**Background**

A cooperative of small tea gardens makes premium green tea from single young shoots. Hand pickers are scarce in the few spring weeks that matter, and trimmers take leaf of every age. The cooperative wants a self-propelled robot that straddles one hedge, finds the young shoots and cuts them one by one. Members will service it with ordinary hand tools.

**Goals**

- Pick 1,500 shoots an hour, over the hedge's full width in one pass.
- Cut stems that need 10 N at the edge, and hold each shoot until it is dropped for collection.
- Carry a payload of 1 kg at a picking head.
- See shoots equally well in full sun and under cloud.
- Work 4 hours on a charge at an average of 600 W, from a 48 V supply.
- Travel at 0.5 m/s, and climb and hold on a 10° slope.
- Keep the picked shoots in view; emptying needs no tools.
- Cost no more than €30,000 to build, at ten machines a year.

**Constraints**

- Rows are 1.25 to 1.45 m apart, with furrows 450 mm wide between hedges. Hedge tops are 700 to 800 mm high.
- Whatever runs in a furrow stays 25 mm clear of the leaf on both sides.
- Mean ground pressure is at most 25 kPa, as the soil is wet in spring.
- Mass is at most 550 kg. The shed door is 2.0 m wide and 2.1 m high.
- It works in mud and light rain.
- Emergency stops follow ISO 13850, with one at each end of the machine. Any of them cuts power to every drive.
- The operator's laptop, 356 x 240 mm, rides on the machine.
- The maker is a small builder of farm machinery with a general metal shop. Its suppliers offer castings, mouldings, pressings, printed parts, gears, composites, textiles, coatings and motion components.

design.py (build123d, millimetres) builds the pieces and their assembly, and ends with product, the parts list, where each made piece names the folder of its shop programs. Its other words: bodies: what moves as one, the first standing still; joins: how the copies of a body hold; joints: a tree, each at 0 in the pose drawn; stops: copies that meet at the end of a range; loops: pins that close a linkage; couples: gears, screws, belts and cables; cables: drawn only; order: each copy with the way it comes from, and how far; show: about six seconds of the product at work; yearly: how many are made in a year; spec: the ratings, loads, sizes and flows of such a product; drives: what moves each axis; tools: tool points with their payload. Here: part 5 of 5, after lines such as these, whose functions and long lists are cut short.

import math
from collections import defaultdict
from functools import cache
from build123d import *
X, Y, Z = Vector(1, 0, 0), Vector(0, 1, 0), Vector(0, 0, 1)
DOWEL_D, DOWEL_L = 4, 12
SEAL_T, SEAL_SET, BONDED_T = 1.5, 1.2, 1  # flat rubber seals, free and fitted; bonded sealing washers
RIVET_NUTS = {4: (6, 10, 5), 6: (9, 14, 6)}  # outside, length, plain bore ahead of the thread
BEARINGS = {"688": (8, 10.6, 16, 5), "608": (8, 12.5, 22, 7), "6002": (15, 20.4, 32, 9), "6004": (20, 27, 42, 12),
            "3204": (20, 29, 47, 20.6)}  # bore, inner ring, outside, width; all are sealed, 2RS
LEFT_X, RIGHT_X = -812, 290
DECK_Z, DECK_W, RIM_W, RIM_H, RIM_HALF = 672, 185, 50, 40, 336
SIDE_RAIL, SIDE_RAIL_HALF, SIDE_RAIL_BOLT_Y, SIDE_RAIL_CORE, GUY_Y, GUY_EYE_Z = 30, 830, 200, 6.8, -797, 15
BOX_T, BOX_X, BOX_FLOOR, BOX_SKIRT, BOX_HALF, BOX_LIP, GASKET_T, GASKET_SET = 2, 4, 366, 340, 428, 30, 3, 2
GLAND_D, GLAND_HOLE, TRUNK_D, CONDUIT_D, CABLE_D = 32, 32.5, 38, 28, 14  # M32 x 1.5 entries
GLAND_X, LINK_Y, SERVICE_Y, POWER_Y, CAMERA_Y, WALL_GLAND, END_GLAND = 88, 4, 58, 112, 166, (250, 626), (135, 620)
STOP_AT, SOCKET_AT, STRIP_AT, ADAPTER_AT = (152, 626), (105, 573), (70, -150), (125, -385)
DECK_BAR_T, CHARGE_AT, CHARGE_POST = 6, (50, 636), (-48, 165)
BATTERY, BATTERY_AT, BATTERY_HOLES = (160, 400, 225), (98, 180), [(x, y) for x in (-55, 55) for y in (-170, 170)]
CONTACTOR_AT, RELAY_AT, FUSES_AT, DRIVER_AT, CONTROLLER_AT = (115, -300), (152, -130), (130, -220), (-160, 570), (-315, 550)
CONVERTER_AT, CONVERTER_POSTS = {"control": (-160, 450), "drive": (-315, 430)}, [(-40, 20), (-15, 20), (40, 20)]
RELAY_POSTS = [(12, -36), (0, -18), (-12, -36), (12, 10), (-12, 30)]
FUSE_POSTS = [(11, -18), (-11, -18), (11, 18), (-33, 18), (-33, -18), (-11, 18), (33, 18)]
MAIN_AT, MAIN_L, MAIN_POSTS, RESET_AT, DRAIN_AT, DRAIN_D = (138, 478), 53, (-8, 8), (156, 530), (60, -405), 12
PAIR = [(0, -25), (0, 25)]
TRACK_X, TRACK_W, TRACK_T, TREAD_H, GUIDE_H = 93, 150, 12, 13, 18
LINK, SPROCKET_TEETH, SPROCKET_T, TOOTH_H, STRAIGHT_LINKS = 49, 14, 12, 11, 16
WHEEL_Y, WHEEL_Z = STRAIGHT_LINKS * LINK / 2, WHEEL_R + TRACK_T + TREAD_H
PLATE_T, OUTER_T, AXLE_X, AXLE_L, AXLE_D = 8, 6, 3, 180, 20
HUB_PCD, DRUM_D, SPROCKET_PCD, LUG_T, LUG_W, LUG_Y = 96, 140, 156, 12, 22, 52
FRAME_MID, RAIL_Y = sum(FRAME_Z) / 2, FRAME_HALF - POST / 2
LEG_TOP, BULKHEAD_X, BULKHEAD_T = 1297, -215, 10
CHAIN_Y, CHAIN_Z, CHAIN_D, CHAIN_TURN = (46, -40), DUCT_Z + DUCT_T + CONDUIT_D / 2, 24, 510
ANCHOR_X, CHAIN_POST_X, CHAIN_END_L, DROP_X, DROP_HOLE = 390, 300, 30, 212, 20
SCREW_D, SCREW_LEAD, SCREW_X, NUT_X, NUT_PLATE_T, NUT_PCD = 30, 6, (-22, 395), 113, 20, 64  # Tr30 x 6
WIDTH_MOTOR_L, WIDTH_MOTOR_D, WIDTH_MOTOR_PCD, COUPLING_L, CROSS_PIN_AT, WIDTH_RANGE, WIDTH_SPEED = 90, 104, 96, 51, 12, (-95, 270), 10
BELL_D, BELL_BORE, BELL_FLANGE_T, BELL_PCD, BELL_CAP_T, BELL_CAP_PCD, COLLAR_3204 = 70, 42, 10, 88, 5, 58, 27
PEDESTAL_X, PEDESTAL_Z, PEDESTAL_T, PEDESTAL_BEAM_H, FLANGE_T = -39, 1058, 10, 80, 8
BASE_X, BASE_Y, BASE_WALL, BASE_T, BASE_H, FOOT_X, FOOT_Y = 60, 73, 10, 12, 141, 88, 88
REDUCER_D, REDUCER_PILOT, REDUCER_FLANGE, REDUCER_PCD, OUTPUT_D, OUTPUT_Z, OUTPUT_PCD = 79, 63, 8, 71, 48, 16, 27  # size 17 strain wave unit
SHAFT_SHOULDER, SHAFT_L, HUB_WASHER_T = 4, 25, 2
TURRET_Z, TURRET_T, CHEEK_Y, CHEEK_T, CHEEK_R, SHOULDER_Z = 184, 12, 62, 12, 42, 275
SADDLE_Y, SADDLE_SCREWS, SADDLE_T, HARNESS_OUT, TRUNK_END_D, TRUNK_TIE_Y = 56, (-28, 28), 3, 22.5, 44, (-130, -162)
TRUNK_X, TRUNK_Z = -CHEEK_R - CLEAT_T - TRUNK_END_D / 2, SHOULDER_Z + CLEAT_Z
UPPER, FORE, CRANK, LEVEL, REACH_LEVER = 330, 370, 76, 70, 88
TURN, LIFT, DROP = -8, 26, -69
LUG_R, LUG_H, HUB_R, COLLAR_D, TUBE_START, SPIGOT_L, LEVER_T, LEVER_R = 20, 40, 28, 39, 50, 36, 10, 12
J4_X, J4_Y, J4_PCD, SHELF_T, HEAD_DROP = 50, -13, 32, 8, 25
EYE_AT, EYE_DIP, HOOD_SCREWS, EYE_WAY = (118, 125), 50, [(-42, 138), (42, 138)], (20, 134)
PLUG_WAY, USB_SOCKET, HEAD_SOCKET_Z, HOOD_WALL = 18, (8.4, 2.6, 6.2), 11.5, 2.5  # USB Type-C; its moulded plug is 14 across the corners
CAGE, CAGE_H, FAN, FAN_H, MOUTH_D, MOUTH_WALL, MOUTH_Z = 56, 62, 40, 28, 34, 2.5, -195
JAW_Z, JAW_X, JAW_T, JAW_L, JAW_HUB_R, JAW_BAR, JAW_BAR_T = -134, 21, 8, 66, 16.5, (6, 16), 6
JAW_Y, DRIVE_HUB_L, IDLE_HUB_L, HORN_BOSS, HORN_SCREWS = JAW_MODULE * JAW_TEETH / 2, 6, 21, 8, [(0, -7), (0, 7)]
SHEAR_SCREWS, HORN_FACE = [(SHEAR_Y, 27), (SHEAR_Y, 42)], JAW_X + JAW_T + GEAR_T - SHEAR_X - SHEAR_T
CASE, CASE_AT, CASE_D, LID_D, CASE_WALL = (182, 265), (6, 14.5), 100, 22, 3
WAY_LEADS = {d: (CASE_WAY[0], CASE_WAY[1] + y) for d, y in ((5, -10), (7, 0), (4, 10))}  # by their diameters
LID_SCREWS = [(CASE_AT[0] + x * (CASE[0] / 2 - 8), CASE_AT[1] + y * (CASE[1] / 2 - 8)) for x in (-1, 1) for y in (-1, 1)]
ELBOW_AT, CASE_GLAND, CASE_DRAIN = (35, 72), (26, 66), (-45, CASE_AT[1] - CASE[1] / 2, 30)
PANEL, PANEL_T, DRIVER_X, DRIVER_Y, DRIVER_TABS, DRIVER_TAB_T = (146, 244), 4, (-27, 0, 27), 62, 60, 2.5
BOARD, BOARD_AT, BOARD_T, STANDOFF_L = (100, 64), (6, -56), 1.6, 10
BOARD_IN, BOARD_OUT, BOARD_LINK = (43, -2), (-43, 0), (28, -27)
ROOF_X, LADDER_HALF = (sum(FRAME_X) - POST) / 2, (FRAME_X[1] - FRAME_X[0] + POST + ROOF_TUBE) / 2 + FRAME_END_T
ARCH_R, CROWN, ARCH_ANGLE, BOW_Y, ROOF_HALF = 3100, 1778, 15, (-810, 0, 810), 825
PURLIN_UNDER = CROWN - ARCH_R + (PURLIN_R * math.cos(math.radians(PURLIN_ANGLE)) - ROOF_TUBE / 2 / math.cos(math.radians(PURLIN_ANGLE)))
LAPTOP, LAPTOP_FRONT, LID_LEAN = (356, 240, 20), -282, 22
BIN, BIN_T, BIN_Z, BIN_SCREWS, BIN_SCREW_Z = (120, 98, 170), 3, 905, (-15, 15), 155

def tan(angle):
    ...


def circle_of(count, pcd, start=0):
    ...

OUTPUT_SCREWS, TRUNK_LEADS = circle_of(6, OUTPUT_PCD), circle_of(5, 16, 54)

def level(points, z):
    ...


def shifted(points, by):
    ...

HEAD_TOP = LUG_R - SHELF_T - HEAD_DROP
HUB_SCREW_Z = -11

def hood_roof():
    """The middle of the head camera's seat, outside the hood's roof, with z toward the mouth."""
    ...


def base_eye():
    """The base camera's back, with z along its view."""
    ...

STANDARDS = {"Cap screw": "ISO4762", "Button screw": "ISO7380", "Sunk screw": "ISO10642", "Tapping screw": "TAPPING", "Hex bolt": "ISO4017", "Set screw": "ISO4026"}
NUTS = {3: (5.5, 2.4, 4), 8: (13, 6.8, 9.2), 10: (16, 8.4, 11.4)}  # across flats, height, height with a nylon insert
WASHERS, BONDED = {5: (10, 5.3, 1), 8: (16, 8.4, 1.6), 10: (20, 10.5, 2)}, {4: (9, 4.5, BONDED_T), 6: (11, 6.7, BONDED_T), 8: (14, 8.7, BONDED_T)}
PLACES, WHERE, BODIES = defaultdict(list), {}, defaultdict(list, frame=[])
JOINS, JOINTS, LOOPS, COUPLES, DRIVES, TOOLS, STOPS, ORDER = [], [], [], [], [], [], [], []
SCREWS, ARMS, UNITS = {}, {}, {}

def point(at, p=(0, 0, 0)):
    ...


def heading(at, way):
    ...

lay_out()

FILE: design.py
def made(material, finish, *names, **more):
    return {name: {"folder": name.lower().replace(" ", "_"), "material": material, "finish": finish, **more} for name in names}


def tapped(d, points, way, depth, male=False):
    pitch = {3: 0.5, 4: 0.7, 5: 0.8, 6: 1, 8: 1.25}.get(d, 1.5)
    return [{"male": male, "d": d, "pitch": pitch, "from": list(p), "to": list(Vector(p) + way * depth)} for p in points]


def bought(what, finish, grams, *threads, **more):
    return {"bought": what, "finish": finish, "grams": grams, **({"threads": sum(threads, [])} if threads else {}), **more}


BLUE, BLACK, WHITE = "#1670cf paint", "#1b1b1d paint", "#f3f2f6 plastic"
ANODISED = "black anodised"
DARK, GREY, CARBON = "#1c1c1e plastic", "#c9ccd0 plastic", "#232325 plastic"
ORIGIN = [(0, 0, 0)]
TRACK_DRIVE = "hub motor 48 V 750 W with 60:1 planetary gear, spring brake and encoder"
WIDTH_DRIVE = "brushless motor 48 V 120 W with 30:1 gear and batteryless multi-turn absolute encoder"
LEAD_SCREW = "lead screw Tr30x6 with flanged bronze nut"
REDUCER = "strain wave reducer size 17, 80:1, with crossed roller bearing and seals"
BASE_SERVO = "servo motor 48 V 200 W, 60 frame, short, spring brake, batteryless 17 bit multi-turn absolute encoder"
SHOULDER_SERVO = "servo motor 48 V 200 W, 60 frame, spring brake, batteryless 17 bit multi-turn absolute encoder"
HEAD_DRIVE = "geared servo actuator 24 V 30 W 36:1 with absolute output encoder and CAN driver"
SHEAR_SERVO = "standard servo 6 V 2.5 Nm with two ball bearings and a 25 tooth metal horn"
ENCLOSURE = "ABS enclosure 265 x 182 x 122 IP65, drilled"
COMPUTER = "laptop 15.6 inch"

PIECES = {
    **made("mild steel S235", BLUE, "Side beam left", "Side beam right", "Socket left", "Socket right", "Track post left", "Track post right", "Guard socket",
           "Rim rail", "Rim tie", "Track plate", "Track guard", "Tension lug", "Battery box", "Box end", "Box panel", "Box flange", "Box cover", "Leg post", "Leg cap",
           "Frame tie", "Ladder pad", "Cross rail", "End post", "End plate", "Bulkhead", "Portal post front", "Portal post rear", "Portal beam", "Portal cap",
           "Leg brace", "Housing side", "Housing lid", "Roller boss", "Pedestal post", "Pedestal beam left", "Pedestal beam right", "Pedestal cap",
           "Pedestal flange", "Pedestal plate", "Gusset", "Nut plate", "Rim sleeve", "Post sleeve", "Frame sleeve", "Track tie", "Deck bar",
           "Track beam", "Track rib", "Corner pad", "End stile", "Cable tray", "Housing floor"),
    **made("mild steel S235", BLACK, "Sensor stand"),
    **made("mild steel S235", "steel", "Rail facing"),
    **made("hardened shaft steel", "steel", "Slide axle"),  # sold ground to h6, with a soft core
    **made("steel C45", "zinc steel", "Track axle", "Coupling"),
    **made("wear steel 450 HB", BLACK, "Sprocket"),
    **made("mild steel S235", "zinc steel", "Slide roller", "Tray bracket", "Nut keeper", "Bell cap"),
    **made("foam", "black rubber", "Cover gasket"),  # closed-cell EPDM
    **made("acetal (POM)", DARK, "Wear strip"),
    **made("rubber EPDM", "black rubber", "Case gasket"),
    **made("aluminium 6063-T6", ANODISED, "Side rail"),
    **made("aluminium 6061-T6", ANODISED, "Base plate", "Base side", "Base back", "Base front", "Base top", "Motor adapter", "Turret disc",
           "Turret plate", "Front cheek", "Rear cheek", "Conduit cleat", "Level post", "Shoulder lug", "Pin lug", "Forearm lug", "Crank", "Rocker", "Wrist block",
           "Rod eye", "Pin cap", "Shear plate", "Drive jaw", "Idle jaw", "Road roller", "Idler"),
    **made("aluminium 7075-T6", ANODISED, "Drive gear", "Idle gear"),
    **made("aluminium 6061-T6", "aluminium", "Long sleeve", "Short sleeve", "Roller spacer", "Sign spacer", "Tray stop", "Bin hanger",
           "Bin clamp", "Bearing bell", "Gear sleeve", "Tube band"),
    **made("aluminium 5052-H32", "aluminium", "Mounting panel", "Laptop tray", "Bin upright"),
    **made("aluminium 5052-H32", "white paint", "Name plate"),
    **made("stainless steel 303", "stainless steel", "Pivot bush", "Jaw pivot", "Nut bush", "Bin rod", "Stop rod"),
    **made("stainless steel 304", "stainless steel", "End washer", "Roof upright", "Roof rung", "Roof tie", "Purlin", "Roof strut", "Strut block", "Roof bow", "Upright sleeve",
           "Axle spacer", "Nut shim", "Blade shim", "Hub washer"),
    **made("stainless steel 420", "stainless steel", "Blade", "Elbow pin", "Wrist pin"),
    **made("PA12", DARK, "Head body", "Head hood", "Camera hood", "Chain anchor", "Chain post"),
    **made("acrylic", "clear", "Bin shell", "Bin side"),
    **made("fabric", WHITE, "Roof cover", "Front valance", "Rear valance", "Front hem", "Left hem", "Right hem", "Drape", "Furled curtain", "Corner flap"),
    **made("FR4", "green", "Head board"),
    "Track": bought("rubber track 150 x 49 x 46 with steel cords and cores", "black rubber", 7500, material="rubber"),
    "Track motor": bought(TRACK_DRIVE, BLACK, 7000, tapped(10, level(circle_of(4, HUB_PCD, 45), 0), Z, 22)),
    "Track drum": bought(TRACK_DRIVE, BLACK, 6000, tapped(8, level(circle_of(6, SPROCKET_PCD), TRACK_X - SPROCKET_T / 2 - AXLE_X), -Z, 12)),
    "Battery": bought("LiFePO4 battery 48 V 30 Ah with BMS protection, thermistor, charge port and 80 A fuse", DARK, 14000, tapped(6, level(BATTERY_HOLES, 0), Z, 12)),
    "Contactor": bought("contactor 48 V 100 A with precharge, 24 V coil", DARK, 450, tapped(6, level(PAIR, 0), Z, 12)),
    "Fuse block": bought("fuse block 58 V with 15 A, 15 A, 40 A and 50 A fuses and a minus bar", DARK, 250, tapped(6, level(PAIR, 0), Z, 12)),
    "Main switch": bought("battery main switch 48 V 100 A with removable key, M32", "#c8201c plastic", 110, tapped(GLAND_D, ORIGIN, -Z, 12, True)),
    "Reset button": bought("push button switch 22 mm, one NO contact, 24 V 3 A", "#2458c8 plastic", 30, tapped(22, ORIGIN, -Z, 14, True)),
    "Drain plug": bought("drain and breather plug M12, IP66", DARK, 3, tapped(DRAIN_D, ORIGIN, -Z, 10, True), material="PA6"),
    "Drain nut": bought("locknut M12 x 1.5", DARK, 1, tapped(DRAIN_D, ORIGIN, Z, 5), material="PA6"),
    "Drain seal": bought("flat seal for M12 entries", "black rubber", 0.2, material="rubber EPDM"),
    "Safety relay": bought("two channel safety relay 24 V with monitored reset and radio stop receiver", "yellow plastic", 300, tapped(6, level(PAIR, 0), Z, 12)),
    "Track driver": bought("two axis brushless driver 48 V 50 A with CAN and brake output", BLACK, 900, tapped(6, level(PAIR, 0), Z, 12)),
    "Converter": bought("DC converter 48 V to 24 V 15 A", "aluminium", 600, tapped(6, level(PAIR, 0), Z, 12)),
    "Controller": bought("fanless computer 24 V 60 W with CAN, USB 3 and Ethernet switch", "aluminium", 1100, tapped(6, level(PAIR, 0), Z, 12)),
    "Trunk gland": bought("conduit gland M32 for 38 conduit, with sealing insert", DARK, 22, tapped(GLAND_D, ORIGIN, -Z, 12, True), material="PA6"),
    "Conduit gland": bought("conduit gland M32 for 28 conduit, with sealing insert", DARK, 20, tapped(GLAND_D, ORIGIN, -Z, 12, True), material="PA6"),
    "Cable gland": bought("cable gland M32 for 13 to 18 cable", DARK, 25, tapped(GLAND_D, ORIGIN, -Z, 12, True), material="PA6"),
    "Cover tie": bought("woven tape 16 wide", WHITE, 2, material="fabric"),
    "Conduit elbow": bought("conduit fitting M32, elbow", DARK, 45, tapped(GLAND_D, ORIGIN, -Z, 12, True), material="PA6"),
    "Gland nut": bought("locknut M32 x 1.5", DARK, 6, tapped(GLAND_D, ORIGIN, Z, 7), material="PA6"),
    "Panel nut": bought("locknut M22 x 1.5", DARK, 3, tapped(22, ORIGIN, Z, 6), material="PA6"),
    "Stop button": bought("emergency stop switch 22 mm, four NC contacts, 24 V 3 A", "#c8201c plastic", 60, tapped(22, ORIGIN, -Z, 14, True)),
    "Network socket": bought("sealed RJ45 panel socket 22 mm with its plug", DARK, 40, tapped(22, ORIGIN, -Z, 14, True)),
    "Charge socket": bought("keyed charging socket 22 mm, 58 V 15 A, with its cap", DARK, 35, tapped(22, ORIGIN, -Z, 14, True)),
    "Gland seal": bought("flat seal for M32 entries", "black rubber", 1, material="rubber EPDM"),
    "Panel seal": bought("flat seal for 22 mm devices", "black rubber", 0.6, material="rubber EPDM"),
    "Conduit saddle": bought("two-hole saddle clip for 38 conduit", DARK, 6, material="PA6"),
    "Trunk end": bought("grooved end fitting for 38 conduit, with five-hole sealing insert", DARK, 40, material="PA6"),
    "Conduit tie": bought("cable tie 4.8 wide, long", DARK, 2, material="PA6"),
    "Tray tie": bought("cable tie 4.8 wide, releasable", DARK, 1, material="PA6"),
    "Floor grommet": bought("grommet for a 20 hole and 14 cable", "black rubber", 3, material="rubber EPDM"),
    "Lip seal": bought("rotary shaft seal 25 x 42 x 7 with dust lip", "black rubber", 9, material="rubber NBR"),
    "Rail cap": bought("end cap for 30 series section", DARK, 3, material="PA6"),
    "Eye bolt": bought("eye bolt M6 x 8", "stainless steel", 20, tapped(6, ORIGIN, -Z, 8, True), material="stainless steel 304"),
    "Harness tie": bought("cable tie 4.8 wide", DARK, 1, material="PA6"),
    "Power strip": bought("socket strip 24 V 10 A", WHITE, 350),
    "Power adapter": bought("laptop adapter 24 V to 19.5 V 130 W", WHITE, 180),
    "Width motor": bought(WIDTH_DRIVE, BLACK, 2900, tapped(8, level(circle_of(4, WIDTH_MOTOR_PCD, 45), 0), Z, 13),
                          tapped(6, level(circle_of(4, BELL_PCD, 45), WIDTH_MOTOR_L), -Z, 13)),
    "Width motor shaft": bought(WIDTH_DRIVE, "steel", 140),
    "Lead screw": bought(LEAD_SCREW, "steel", 2200, tapped(8, [(0, 0, SCREW_X[1] - SCREW_X[0])], -Z, 22), material="steel C45"),
    "Lead nut": bought(LEAD_SCREW, "bronze", 760, material="phosphor bronze"),
    "Reducer": bought(REDUCER, "steel", 380),
    "Flexspline": bought(REDUCER, "steel", 240, tapped(5, level(OUTPUT_SCREWS, OUTPUT_Z), -Z, 11)),
    "Wave generator": bought(REDUCER, "steel", 70),
    "Base motor": bought(BASE_SERVO, BLACK, 1245),
    "Base motor shaft": bought(BASE_SERVO, "steel", 55, tapped(5, [(0, 0, SHAFT_L)], -Z, 12)),
    "Shoulder motor": bought(SHOULDER_SERVO, BLACK, 1345),
    "Shoulder motor shaft": bought(SHOULDER_SERVO, "steel", 55, tapped(5, [(0, 0, SHAFT_L)], -Z, 12)),
    "Upper tube": bought("carbon fibre tube 35 x 31", CARBON, 74, material="carbon fibre"),
    "Forearm tube": bought("carbon fibre tube 35 x 31, long", CARBON, 87, material="carbon fibre"),
    "Upper rod": bought("carbon fibre tube 14 x 10", CARBON, 33, material="carbon fibre"),
    "Forearm rod": bought("carbon fibre tube 14 x 10, long", CARBON, 38, material="carbon fibre"),
    "Shim": bought("shim washer DIN 988 15 x 21 x 1", "steel", 1.3, material="stainless steel 304"),
    "Head actuator": bought(HEAD_DRIVE, BLACK, 170, tapped(3, level(circle_of(4, J4_PCD, 45), 0), Z, 7)),
    "Head actuator shaft": bought(HEAD_DRIVE, "steel", 35, tapped(4, [(6, 0, HEAD_TOP + HUB_SCREW_Z)], -X, 12)),
    "Shear servo": bought(SHEAR_SERVO, DARK, 60),
    "Servo horn": bought(SHEAR_SERVO, "aluminium", 5, tapped(3, level(HORN_SCREWS, HORN_FACE), Z, 4)),
    "Suction fan": bought("fan 40 x 28 with finger guard, 24 V 10 W, 0.8 kPa", DARK, 53),
    "Head camera": bought("close range depth camera, USB 3, 5 V 2 W", "aluminium", 60, tapped(3, [(x, 0, 0) for x in (-10, 10)], Z, 6)),
    "Base camera": bought("stereo depth camera, USB 3, 5 V 3 W", "aluminium", 72, tapped(3, [(x, 0, 0) for x in (-22.5, 22.5)], Z, 6)),
    "Junction box": bought(ENCLOSURE, GREY, 480, tapped(4, level(LID_SCREWS, CASE_D), -Z, 12), material="ABS"),
    "Junction lid": bought(ENCLOSURE, GREY, 220, material="ABS"),
    "Servo driver": bought("servo driver 48 V 15 A with CAN and brake output", BLACK, 280),
    "Laptop base": bought(COMPUTER, "#2b2c30 plastic", 1900),
    "Laptop lid": bought(COMPUTER, "#2b2c30 plastic", 450),
    "Laptop screen": bought(COMPUTER, "#7f918f plastic", 150),
    "Laptop strap": bought("elastic strap 14 wide", "#e8828a rubber", 20, material="rubber"),
    "Slot nut": bought("T-slot nut, slot 8, M6", "zinc steel", 11, tapped(6, [(0, 0, 0.5)], Z, 6.7), material="mild steel S235"),
    "Grommet": bought("slit oval sealing grommet 36 x 14 for three leads", "black rubber", 10, material="rubber EPDM"),
    **{f"Washer M{d}": {"bought": f"ISO7089 M{d}"} for d in WASHERS},
    **{f"Sealing washer M{d}": bought(f"bonded sealing washer M{d}, steel with an NBR lip", "zinc steel", 0.1 * d, material="mild steel S235") for d in BONDED},
    **{f"Rivet nut M{d}": bought(f"flush rivet nut M{d}", "zinc steel", {4: 1, 6: 3.4}[d], tapped(d, [(0, 0, -plain)], -Z, length - plain), material="mild steel S235")
       for d, (_, length, plain) in RIVET_NUTS.items()},
    "Cross pin": bought("spring pin ISO 8752 6 x 36", "blackened steel", 4.7, material="spring steel"),
    "Tube pin": bought("spring pin ISO 8752 3 x 35", "blackened steel", 1.2, material="spring steel"),
    "Rod pin": bought("spring pin ISO 8752 2 x 14", "blackened steel", 0.2, material="spring steel"),
    "Dowel": {"bought": f"ISO2338 {DOWEL_D}x{DOWEL_L}"},
    "Standoff": {"bought": f"STANDOFF M3x{STANDOFF_L}"},
    "Nut M8": {"bought": "ISO4032 M8"},
    **{f"Stop nut M{d}": {"bought": f"ISO10511 M{d}"} for d in NUTS},
    **{f"Bearing {size} {ring}": {"bought": f"BEARING {size}"} for size in BEARINGS for ring in ("inner", "outer") if size != "3204"},
    **{f"Bearing 3204 {ring}": bought("double row ball bearing 3204-2RS, 20 x 47 x 20.6", "steel", grams, material="bearing steel 100Cr6") for ring, grams in (("inner", 50), ("outer", 115))},
    **{name: {"bought": f"{STANDARDS[kind]} {'' if kind == 'Tapping screw' else 'M'}{d}x{length}", **({"finish": "blackened steel"} if d < 6 or kind == "Sunk screw" else {})}
       for name, (kind, d, length) in SCREWS.items() if kind in STANDARDS},
    **{name: bought(f"knurled thumb screw DIN 653 M{d}x{length}", "stainless steel", 6, tapped(d, ORIGIN, -Z, length, True), material="stainless steel 303")
       for name, (kind, d, length) in SCREWS.items() if kind not in STANDARDS},
}

# Supply, in each running unit
#   48 V standing   LiFePO4 battery, 30 Ah, 80 A fuse, through the main switch in 16 mm2: the contactor's line side; control converter (15 A fuse, 2.5 mm2)
#   48 V switched   contactor, 100 A: track driver (2 x 25 A peak; 50 A fuse, 16 mm2), the arm's three servo drivers (3 x 15 A peak; 40 A slow fuse, 6 mm2)
#                   and the drive converter (15 A fuse, 2.5 mm2); each returns to the fuse block's minus bar by a core of the same size
#   58 V charging   keyed socket to the battery's charge port, which its BMS switches
#   24 V standing   control converter, limited to 15 A: safety relay, contactor coil, controller; on the right also the laptop's strip. It feeds no drive
#   24 V switched   drive converter, limited to 15 A: track brake; head board (5 A fuse) and through it J4, shear, fan and the brakes of J1 to J3
#   6 V, 3.3 V      head board, 3 A and 0.1 A: shear servo; its own CAN node
#   5 V             controller's USB ports, 0.9 A each: cameras
# Who drives what
#   track motor, its brake and encoder     track driver, axis 1; 14 mm cable through the wall gland and the track plate
#   width motor and encoder                left track driver, axis 2; 14 mm cable in a conduit, along the tray and through the bulkhead
#   J1 motor and brake; its encoder        middle servo driver; 7 and 5 mm cables through the grommet in the base
#   J2, J3 motors and brakes; encoders     outer servo drivers; 7 and 5 mm cables in the trunk conduit
#   J4 actuator, shear servo, suction fan  head board; 7 mm harness in the trunk and along the links, then 4 mm tails
#   servo drivers' CAN and brake supply    4 mm lead from the head board's link socket, looped on from driver to driver
#   base camera, head camera               controller; USB leads in the front conduit, and over the shoulder to the deck
#   stop buttons                           two contacts of each lie in the loop of its own safety relay, and two in that of the other unit's, by their own cores
#                                          in the link cable. Either button drops both contactors: every drive loses its supply and every brake closes
#   reset button                           safety relay, which closes its contactor again only when this is pressed
# The encoders of J1 to J4 and the width are absolute over the whole travel, so the pose is known at power-up without homing.
CABLES, SHEATH, RED = [], "black rubber", "#b3261e rubber"


def way(body, at, corners, radius=0):
    """Points and directions along straight runs with rounded corners, as seen in the frame at."""
    corners = [Vector(c) for c in corners]
    runs = [(b - a).normalized() for a, b in zip(corners, corners[1:])]
    stations = [(corners[0], runs[0])]
    for corner, before, after in zip(corners[1:], runs, runs[1:]):
        half = before.get_angle(after) / 2
        back = radius * tan(half)
        middle = corner + (after - before).normalized() * back * tan(half / 2)
        stations += [(corner - before * back, before), (middle, (before + after).normalized()), (corner + after * back, after)]
    return [[body, point(at, p), heading(at, along)] for p, along in stations + [(corners[-1], runs[-1])]]


def spot(body, at, p, along):
    return [[body, point(at, p), heading(at, Vector(along).normalized())]]


def backward(stations):
    return [[body, p, [-v for v in along]] for body, p, along in stations[::-1]]


def beside(stations, across, a, b):
    """The way of one lead in a sheath: a along the direction across, which each station has in turn, and b square to it."""
    out = []
    for (body, p, along), side in zip(stations, across):
        up = Vector(side).cross(Vector(along)).normalized()
        out.append([body, point(Pos(p), Vector(along).cross(up) * a + up * b), along])
    return out


def cable(d, *ways, finish=SHEATH):
    """From one way to the next the cable hangs free."""
    stations = sum(ways, [])
    CABLES.append({"d": d, "finish": finish, "through": [s for s, last in zip(stations, [None] + stations) if not last or math.dist(s[1], last[1]) > 2]})


# Terminals in a battery box
LANE_Z = 614
PLUS, MINUS = ((BATTERY_AT[0] + x, BATTERY_AT[1] - 175, 601) for x in (40, -40))
LINE, LOAD = ((CONTACTOR_AT[0] + x, CONTACTOR_AT[1], 446) for x in (15, -15))
BUS_PLUS, BUS_MINUS, PHASES = ((59, DRIVER_AT[0] + y, DRIVER_AT[1] + 30) for y in (-50, 0, 50))
(DC_PLUS, DC_MINUS, DC_OUT), (DRIVE_PLUS, DRIVE_MINUS, DRIVE_OUT) = ([(49, *post) for post in shifted(CONVERTER_POSTS, at)] for at in CONVERTER_AT.values())
STANDING_IN, SWITCHED_IN, MINUS_BAR, CONTROL_FUSE, DRIVE_FUSE, TRACK_FUSE, ARM_FUSE = level(shifted(FUSE_POSTS, FUSES_AT), 426)
RELAY_COIL, OWN_STOP, RELAY_RESET, FAR_STOP, RELAY_FEED = level(shifted(RELAY_POSTS, RELAY_AT), 486)
MAIN_OUT, MAIN_IN = ((MAIN_AT[0] + x, MAIN_L - SEAL_SET - BOX_T - BOX_HALF, MAIN_AT[1]) for x in MAIN_POSTS)
STOP_NEAR, STOP_FAR = ((STOP_AT[0], 40 - SEAL_SET - BOX_HALF, STOP_AT[1] + z) for z in (-5, 5))
FEED, LINK_PORT, BUS_PORT, NET_PORT, USB_1, USB_2 = ((64, CONTROLLER_AT[0] + y, CONTROLLER_AT[1] + z) for z in (-35, 35) for y in (45, 0, -45))


def out_of(terminal, run=40, along=X):
    return [terminal, Vector(terminal) + along * run]


def into(terminal, run=40, along=X):
    return out_of(terminal, run, along)[::-1]


def to_deck(body, unit, terminal, y, radius, *by):
    """From a terminal, over the battery and up through a deck gland."""
    return way(body, unit, [*out_of(terminal, radius + 12, X), *by, (GLAND_X, y, LANE_Z), (GLAND_X, y, DECK_Z + 30)], radius)


def box_wiring(body, unit):
    def wire(d, *corners, finish=SHEATH):
        cable(d, way(body, unit, corners, 3.6 * d), finish=finish)

    # 48 V
    wire(8, *out_of(PLUS, 44, Z), (170, -120, 645), (168, -335, 645), *into(MAIN_IN, 36, Y), finish=RED)
    wire(8, MAIN_OUT, *into(LINE, MAIN_AT[1] - LINE[2], Z), finish=RED)
    wire(8, *out_of(LINE, 45, Z), *into(STANDING_IN, 65, Z), finish=RED)
    wire(8, *out_of(LOAD, 45, Z), *into(SWITCHED_IN, 65, Z), finish=RED)
    wire(8, *out_of(MINUS, 36, Z), (118, -110, 637), *into(MINUS_BAR, 150, Z))
    wire(8, *out_of(TRACK_FUSE, 174, Z), *into(BUS_PLUS, 12), finish=RED)
    wire(8, *out_of(MINUS_BAR, 70, Z), *into(BUS_MINUS, 40))
    wire(4, *out_of(CONTROL_FUSE, 44, Z), *into(DC_PLUS, 12), finish=RED)
    wire(4, *out_of(MINUS_BAR, 30, Z), *into(DC_MINUS, 62))
    wire(4, *out_of(DRIVE_FUSE, 50, Z), (84, -290, 476), *into(DRIVE_PLUS, 28), finish=RED)
    wire(4, *out_of(MINUS_BAR, 20, Z), (72, -230, 464), (70, -295, 464), *into(DRIVE_MINUS, 21))
    # 24 V and the stop circuit
    wire(5, *out_of(DC_OUT, 30), (100, RELAY_FEED[1], 520), *into(RELAY_FEED, 34, Z))
    wire(5, *out_of(DC_OUT, 50), *into(FEED, 35))
    wire(5, *out_of(DRIVE_OUT, 24), *into((51, DRIVER_AT[0] - 50, 540), 22))
    wire(5, *out_of(OWN_STOP, STOP_NEAR[2] - OWN_STOP[2], Z), STOP_NEAR)
    wire(5, *out_of(RELAY_RESET, RESET_AT[1] - RELAY_RESET[2], Z), *into((RESET_AT[0], 28 - SEAL_SET - BOX_HALF, RESET_AT[1]), 195, Y))
    wire(5, *out_of(RELAY_COIL, 30, Z), (170, -280, 516), *into((CONTACTOR_AT[0] + 30, -280, 420), 25))
    # data, charging and the track motor
    wire(5, *out_of(BUS_PORT, 25), (89, DRIVER_AT[0], 540), (51, DRIVER_AT[0], 540))
    wire(5, *out_of(NET_PORT, SOCKET_AT[0] - NET_PORT[0]), *into((SOCKET_AT[0], 28 - SEAL_SET - BOX_HALF, SOCKET_AT[1]), 30, Y))
    wire(7, (CHARGE_AT[0], BOX_HALF - 24 + SEAL_SET, CHARGE_AT[1]), *into((*shifted([CHARGE_POST], BATTERY_AT)[0], PLUS[2]), CHARGE_AT[1] - PLUS[2], Z), finish=RED)
    cable(CABLE_D, way(body, unit, [*out_of(PHASES, 56), (115, *WALL_GLAND), (-80, *WALL_GLAND), (-80, WALL_GLAND[0], WHEEL_Z), *into((AXLE_X, WHEEL_Y, WHEEL_Z), 80 + AXLE_X, -X)], 50))

def arm_wiring(name, unit):
    foot, at, body, case, head, upper_at, fore_at = (ARMS[name][k] for k in ("foot", "at", "body", "case", "head", "upper", "fore"))
    turret, upper, fore, wrist, tool = (f"{name} {b}" for b in ("turret", "upper arm", "forearm", "wrist", "head"))
    plug_z, over = CASE_WALL + PANEL_T + 78, CASE_D + 11
    board_z, rim = CASE_WALL + STANDOFF_L + BOARD_T + 8, CASE[0] / 2 + SEAL_SET + 28
    board_in, board_out, board_link = (Vector(BOARD_AT[0] + x, BOARD_AT[1] + y, board_z) for x, y in (BOARD_IN, BOARD_OUT, BOARD_LINK))

    # 48 V, plus and minus, through the rear elbow
    mouth = (CASE_AT[0] - rim, ELBOW_AT[0] - 54, ELBOW_AT[1])

    def riser(dx):
        return spot(body, unit, (GLAND_X + dx, POWER_Y, DECK_Z + 30), Z) + spot(body, case * Pos(0, 0, dx), mouth, Y)

    cable(CONDUIT_D, riser(0))
    for terminal, dx, finish in ((ARM_FUSE, 3.5, RED), (MINUS_BAR, -3.5, SHEATH)):
        pole = DRIVER_Y - 34 + 2 * dx
        cable(6, way(body, unit, [*out_of(terminal, LANE_Z - terminal[2], Z), (GLAND_X + dx, POWER_Y, LANE_Z), (GLAND_X + dx, POWER_Y, DECK_Z + 30)], 24), riser(dx),
              way(body, case * Pos(0, 0, dx), [mouth, (mouth[0], *ELBOW_AT), (-80, *ELBOW_AT)], 22), spot(body, case, (DRIVER_X[0] - 6, pole, plug_z - 5), X), finish=finish)
        for x in DRIVER_X[:2]:
            cable(6, way(body, case, [(x + 6, pole, plug_z - 5), (x + 21, pole, plug_z - 5)]), finish=finish)

    # switched 24 V, CAN and the base camera through the front elbow
    mouth = (CASE_AT[0] + rim, *mouth[1:])
    end = (foot.inverse() * unit * Pos(END_GLAND[0], BOX_HALF + 32, END_GLAND[1])).position
    up = (foot.inverse() * case * Pos(mouth)).position

    def signal(dx):
        return way(body, foot * Pos(dx, 0, 0), [end, (end.X, -270, end.Z), (-108, -296, -205), up - Z * 53, up], 100)

    def to_case(terminal, dx, radius, *rest):
        return (way(body, unit, [*out_of(terminal, 20 + radius), (END_GLAND[0] - dx, -150, END_GLAND[1]), (END_GLAND[0] - dx, BOX_HALF + 32, END_GLAND[1])], radius)
                + signal(dx) + way(body, case * Pos(0, 0, -dx), [mouth, (mouth[0], *ELBOW_AT), *[Vector(p) + Z * dx for p in rest]], radius))

    cable(CONDUIT_D, signal(0))
    for d, terminal, dx, pin in ((7, DRIVE_OUT, 0, 4), (4, BUS_PORT, -6, -4)):
        turn = ELBOW_AT[1] - dx
        cable(d, to_case(terminal, dx, 3.5 * d, (board_in.X + 8, ELBOW_AT[0], turn), *into(board_in + Y * pin, turn - board_z, Z)))
    x, z = WAY_LEADS[4]
    cable(4, to_case(USB_1, 6, 14, (80, ELBOW_AT[0], ELBOW_AT[1] - 6)), way(body, case, [(50, 42, 92), (30, 45, 100), (x, z, 100), (x, z, 0)], 15),
          way(body, foot, [(-BASE_X, -x, z), (-30, -x, z), (42, -x, 100), (42, *EYE_WAY), (74, *EYE_WAY), (90, 0, 158), base_eye().origin], 14))
    cable(4, way(body, case, [*out_of(board_link, plug_z - 5 - board_z, Z), *into((DRIVER_X[2] + 6, DRIVER_Y - 34, plug_z - 5), 18)], 14))
    for x in DRIVER_X[:2]:
        cable(4, way(body, case, [(x + 6, DRIVER_Y - 34, plug_z - 5), (x + 21, DRIVER_Y - 34, plug_z - 5)]))

    # J1's motor and encoder
    for d, start, plug in ((7, (-10, 37, 52), 0), (5, (-8, 36, 28), 34)):
        cable(d, spot(body, foot, start, -X), way(body, case, [(*WAY_LEADS[d], -BASE_WALL - 3), (*WAY_LEADS[d], over), *into((DRIVER_X[1], DRIVER_Y + plug, plug_z), over - plug_z, Z)], 24))

    # the trunk to the turret
    down = (-BASE_X - SEAL_SET - CASE_GLAND[1], -CASE_GLAND[0])
    hanging = way(body, foot, [(*down, -148), (*down, -180), (-116, -84, -402), (-92, -280, -402), (-72, -318, -190)], 120)
    held = [station for y in (-165, -SADDLE_Y - 10) for station in spot(turret, at, (TRUNK_X, y, TRUNK_Z), Y)]
    cable(TRUNK_D, hanging, held)

    def trunk(k, start, *rest, radius):
        """One of the trunk's leads, from its corners in the box to those on the turret."""
        a, b = TRUNK_LEADS[k]
        low = (CASE_GLAND[0] - b, -75, CASE_GLAND[1] - a)
        return (way(body, case, [*start, low, (low[0], -148, low[2])], 25) + beside(hanging + held, [heading(foot, X)] * len(hanging) + [heading(at, X)] * 2, a, b)
                + way(turret, at, [(TRUNK_X + a, y, TRUNK_Z + b) for y in (-SADDLE_Y + 10, rest[0])] + list(rest[1:]), radius))

    for d, plug, y, edge, rear, front in ((7, 0, 190, -41, 0, 1), (5, 34, 217, -39, 3, 2)):
        x, wide = edge - 4.5 * d, TRUNK_X - 65
        starts = [[*out_of((driver, DRIVER_Y + plug, plug_z), over - plug_z, Z), (driver + plug / 4, -10, over)] for driver in DRIVER_X[::2]]
        cable(d, trunk(rear, starts[0], 80, (x, y - 50, SHOULDER_Z), (x, y, SHOULDER_Z), (edge, y, SHOULDER_Z), radius=3.6 * d))
        # J3's leads turn back outside the trunk, clear of the crank's sweep
        cable(d, trunk(front, starts[1], -18, (wide, -18, TRUNK_Z + TRUNK_LEADS[front][1]), (wide, -y, SHOULDER_Z), (edge, -y, SHOULDER_Z), radius=3.6 * d))

    # along the links, crossing each joint close to its axis
    def links(up):
        return (spot(turret, at, (-25, -10, SHOULDER_Z + 10 + up), X) + spot(upper, upper_at, (95, up, -17), X) + spot(upper, upper_at, (UPPER - 75, up, -17), X)
                + spot(upper, upper_at, (UPPER - 21, -25, 8 + up), (1, -1.1, 0.4))
                + spot(fore, fore_at, (75, up, 33), X) + spot(fore, fore_at, (FORE - 150, up, 33), X))

    top = Vector(0, 0, 60 - HEAD_TOP)
    cable(7, trunk(4, out_of(board_out, 44, Z), -10, (TRUNK_X + TRUNK_LEADS[4][0], -10, SHOULDER_Z + 14), (-25, -10, SHOULDER_Z + 14), radius=25),
          links(4), spot(wrist, head, top + Z * 20, -Z), spot(wrist, head, top, -Z))
    cable(4, spot(wrist, head, (20.5, 0, 45), X), spot(wrist, head, (58, 8, 5), -Z), way(tool, head, [(30, 48, -40), (-4, 48, -45), (-4, FAN / 2, -45)], 16))
    cable(4, way(tool, head, [(8, FAN / 2, -50), (8, 42, -50), (62, 48, -70), *into((62, JAW_Y + 10, JAW_Z + 20), 20, Y)], 15))

    # the head camera's lead arcs from the shoulder down to the deck
    arc = (spot(body, unit, (GLAND_X, CAMERA_Y, DECK_Z + 30), Z) + spot(body, foot, (-90, 170, -70), Z) + spot(body, foot, (-108, 228, 150), Z)
           + spot(turret, at, (-70, 40, SHOULDER_Z + 68), (0.25, -1, 0)))
    cable(CABLE_D, arc)
    camera = hood_roof().from_local_coords((21, 0, HOOD_WALL + HEAD_SOCKET_Z))
    cable(5, to_deck(body, unit, USB_2, CAMERA_Y, 18), arc, spot(turret, at, (-62, -8, SHOULDER_Z + 32), (0.4, -0.3, -1)), links(-3),
          spot(wrist, head, (10, -24, 115), (1, 0, -0.5)), spot(wrist, head, (60, -45, 45), -Z), way(tool, head, [(62, camera.Y, 0), (62, camera.Y, camera.Z), camera], 18))


def frame_wiring():
    world, left, right = Location(), UNITS["left"], UNITS["right"]

    def to_tray(y, lane, end):
        """A conduit from the left deck, under the frame's ties and along the tray."""
        x = LEFT_X - GLAND_X
        stations = way("frame", world, [(x, -y, DECK_Z + 30), (x, -y, 915), (-660, lane, 915), (-560, lane, CHAIN_Z), (end, lane, CHAIN_Z)], 3.2 * CONDUIT_D)
        cable(CONDUIT_D, stations)
        return stations

    cable(CABLE_D, to_deck("frame", left, PHASES, SERVICE_Y, 46), to_tray(SERVICE_Y, CHAIN_Y[1], -450),
          way("frame", world, [(-450, CHAIN_Y[1], CHAIN_Z), (-290, CHAIN_Y[1], CHAIN_Z), (-275, 0, FRAME_MID), (BULKHEAD_X + BULKHEAD_T, 0, FRAME_MID)], 52))

    bend = (CHAIN_Y[0] - CHAIN_Y[1]) / 2
    loop = way("frame", world, [(ANCHOR_X + CHAIN_END_L / 2, CHAIN_Y[0], CHAIN_Z), *[(CHAIN_TURN, y, CHAIN_Z) for y in CHAIN_Y], (CHAIN_TURN - bend, CHAIN_Y[1], CHAIN_Z)], bend)
    drop = way("leg", world, [(CHAIN_POST_X + CHAIN_END_L / 2, CHAIN_Y[1], CHAIN_Z), (DROP_X, CHAIN_Y[1], CHAIN_Z), (DROP_X, CHAIN_Y[1], 900), (DROP_X - 10, LINK_Y, 815),
                              (RIGHT_X + GLAND_X, LINK_Y, 800), (RIGHT_X + GLAND_X, LINK_Y, DECK_Z - 12)], bend)
    link = spot("frame", left, (GLAND_X, LINK_Y, DECK_Z - 12), Z) + to_tray(LINK_Y, CHAIN_Y[0], ANCHOR_X - CHAIN_END_L / 2) + loop + drop
    cable(CHAIN_D, loop, drop[:1])
    cable(CABLE_D, link)

    def tail(body, unit, *corners):
        return way(body, unit, [*corners, (GLAND_X, LINK_Y, LANE_Z + 14), (GLAND_X, LINK_Y, DECK_Z - 12)], 18)

    # in it: Ethernet between the controllers, and each stop button's two contacts to the other unit's safety relay
    port, button, relay = [*out_of(LINK_PORT, 45), (110, -250, LANE_Z + 14)], out_of(STOP_FAR, 300, Y), out_of(FAR_STOP, 142, Z)
    for near, far in ((port, port), (button, relay), (relay, button)):
        cable(5, tail("frame", left, *near), link, backward(tail("leg", right, *far)))
    cable(CABLE_D, to_deck("leg", right, DC_OUT, SERVICE_Y, 46, (112, -70, LANE_Z)),
          way("leg", right, [(GLAND_X, SERVICE_Y, DECK_Z + 30), (GLAND_X, SERVICE_Y, 790), (STRIP_AT[0], -85, 790), (STRIP_AT[0], -85, DECK_Z + 44)], 60))
    laptop = WHERE["Laptop base-1"]
    cable(5, way("leg", right, [*out_of((STRIP_AT[0], -215, DECK_Z + 44), 30, Z), *into((ADAPTER_AT[0], -365, DECK_Z + 24), 50, Z)], 18))
    cable(4, way("leg", right, [*out_of((ADAPTER_AT[0], -400, DECK_Z + 24), 64, Z), (110, -215, 790), (110, -215, 880)], 30), way("leg", laptop, into((140, LAPTOP[1], 10), 25, Y)))
    cable(6, way("leg", right, [(SOCKET_AT[0], -BOX_HALF - 46 - SEAL_SET, SOCKET_AT[1]), (SOCKET_AT[0], -505, SOCKET_AT[1]), (95, -500, 370), (16, -490, 370), (14, -480, 700), (60, -220, 780), (70, -220, 880)], 26),
          way("leg", laptop, into((100, LAPTOP[1], 10), 25, Y)), finish="#2fae8a rubber")

    # elastic guy cords from the purlins to the side rails, tied at 800 free length; the right one spans 887 to 938 as the width is set,
    # so it stays taut at 11 to 17% of stretch
    for body, eye, s in (("frame", "Eye bolt-1", -1), ("leg", "Eye bolt-2", 1)):
        top = Vector(ROOF_X + s * LADDER_HALF, 8 - ROOF_HALF, PURLIN_UNDER)
        rail = Vector(point(WHERE[eye], (0, 0, GUY_EYE_Z + 11)))
        cable(4, spot("frame", world, top, rail - top), spot(body, world, rail, rail - top), finish=WHITE)


for arm_name, unit_side in (("front", "left"), ("rear", "right")):
    box_wiring(ARMS[arm_name]["body"], UNITS[unit_side])
    arm_wiring(arm_name, UNITS[unit_side])
frame_wiring()


def pick(name, turn, out, height):
    """Joint values that bring an arm's blades so far out from J1 and so high above the floor."""
    x, z = out - J4_X, height - PEDESTAL_Z - SHOULDER_Z - (SHELF_T - LUG_R + HEAD_TOP + JAW_Z - JAW_L)
    span, slope = math.hypot(x, z), math.degrees(math.atan2(z, x))
    lift, drop = (math.degrees(math.acos((a * a + span * span - b * b) / (2 * a * span))) for a, b in ((UPPER, FORE), (FORE, UPPER)))
    return {f"{name} J1": turn - TURN, f"{name} J2": round(slope + lift - LIFT), f"{name} J3": round(slope - drop - DROP)}


def both(joint, value):
    return {f"{name} {joint}": value for name in ARMS}


def over_bin(name, shell, height):
    """Joint values that bring an arm's mouth over the middle of its bin."""
    middle = (ARMS[name]["foot"].inverse() * WHERE[shell] * Pos(BIN[1] / 2, 0, 0)).position
    return pick(name, round(math.degrees(math.atan2(middle.Y, middle.X))), math.hypot(middle.X, middle.Y), height)


def over_bins(height):
    return {**over_bin("front", "Bin shell-1", height), **over_bin("rear", "Bin shell-2", height)}


SHOW = [{"move": {"left track": 300, "right track": 300, "width": 2 * WIDTH_SPEED, **pick("front", -35, 560, 980), **pick("rear", -25, 600, 980),
                  **both("shear", 30), **both("J4", 30)}, "seconds": 2},
        {"move": {**pick("front", -35, 560, 860), **pick("rear", -25, 600, 860)}, "seconds": 0.6},
        {"move": both("shear", 0), "seconds": 0.3},
        {"move": {**pick("front", -25, 620, 1100), **pick("rear", -15, 620, 1100), **both("J4", -45)}, "seconds": 0.8},
        {"move": {**over_bins(BIN_Z + BIN[2] + 25), **both("J4", -90)}, "seconds": 0.9},
        {"move": both("shear", 30), "seconds": 0.4},
        {"move": {**pick("front", -20, 600, 1110), **pick("rear", -15, 600, 1110), **both("shear", 0), **both("J4", 0)}, "seconds": 1}]

product = {
    "name": "Tea shoot picking robot",
    "yearly": 10,
    "pieces": PIECES,
    "bodies": dict(BODIES),
    "joins": JOINS,
    "joints": JOINTS,
    "stops": STOPS,
    "loops": LOOPS,
    "couples": COUPLES,
    "drives": DRIVES,
    "tools": TOOLS,
    "cables": CABLES,
    "order": ORDER,
    "show": SHOW,
    "spec": {"grams": 425000,
             "volts": 48, "watts": 600, "run_hours": 4,
             "loads": [{"joint": f"{name} {joint}", "newton_metres": torque} for name in ARMS for joint, torque in (("J1", 29), ("J2", 29), ("J3", 29), ("shear", 1.6))]},
}
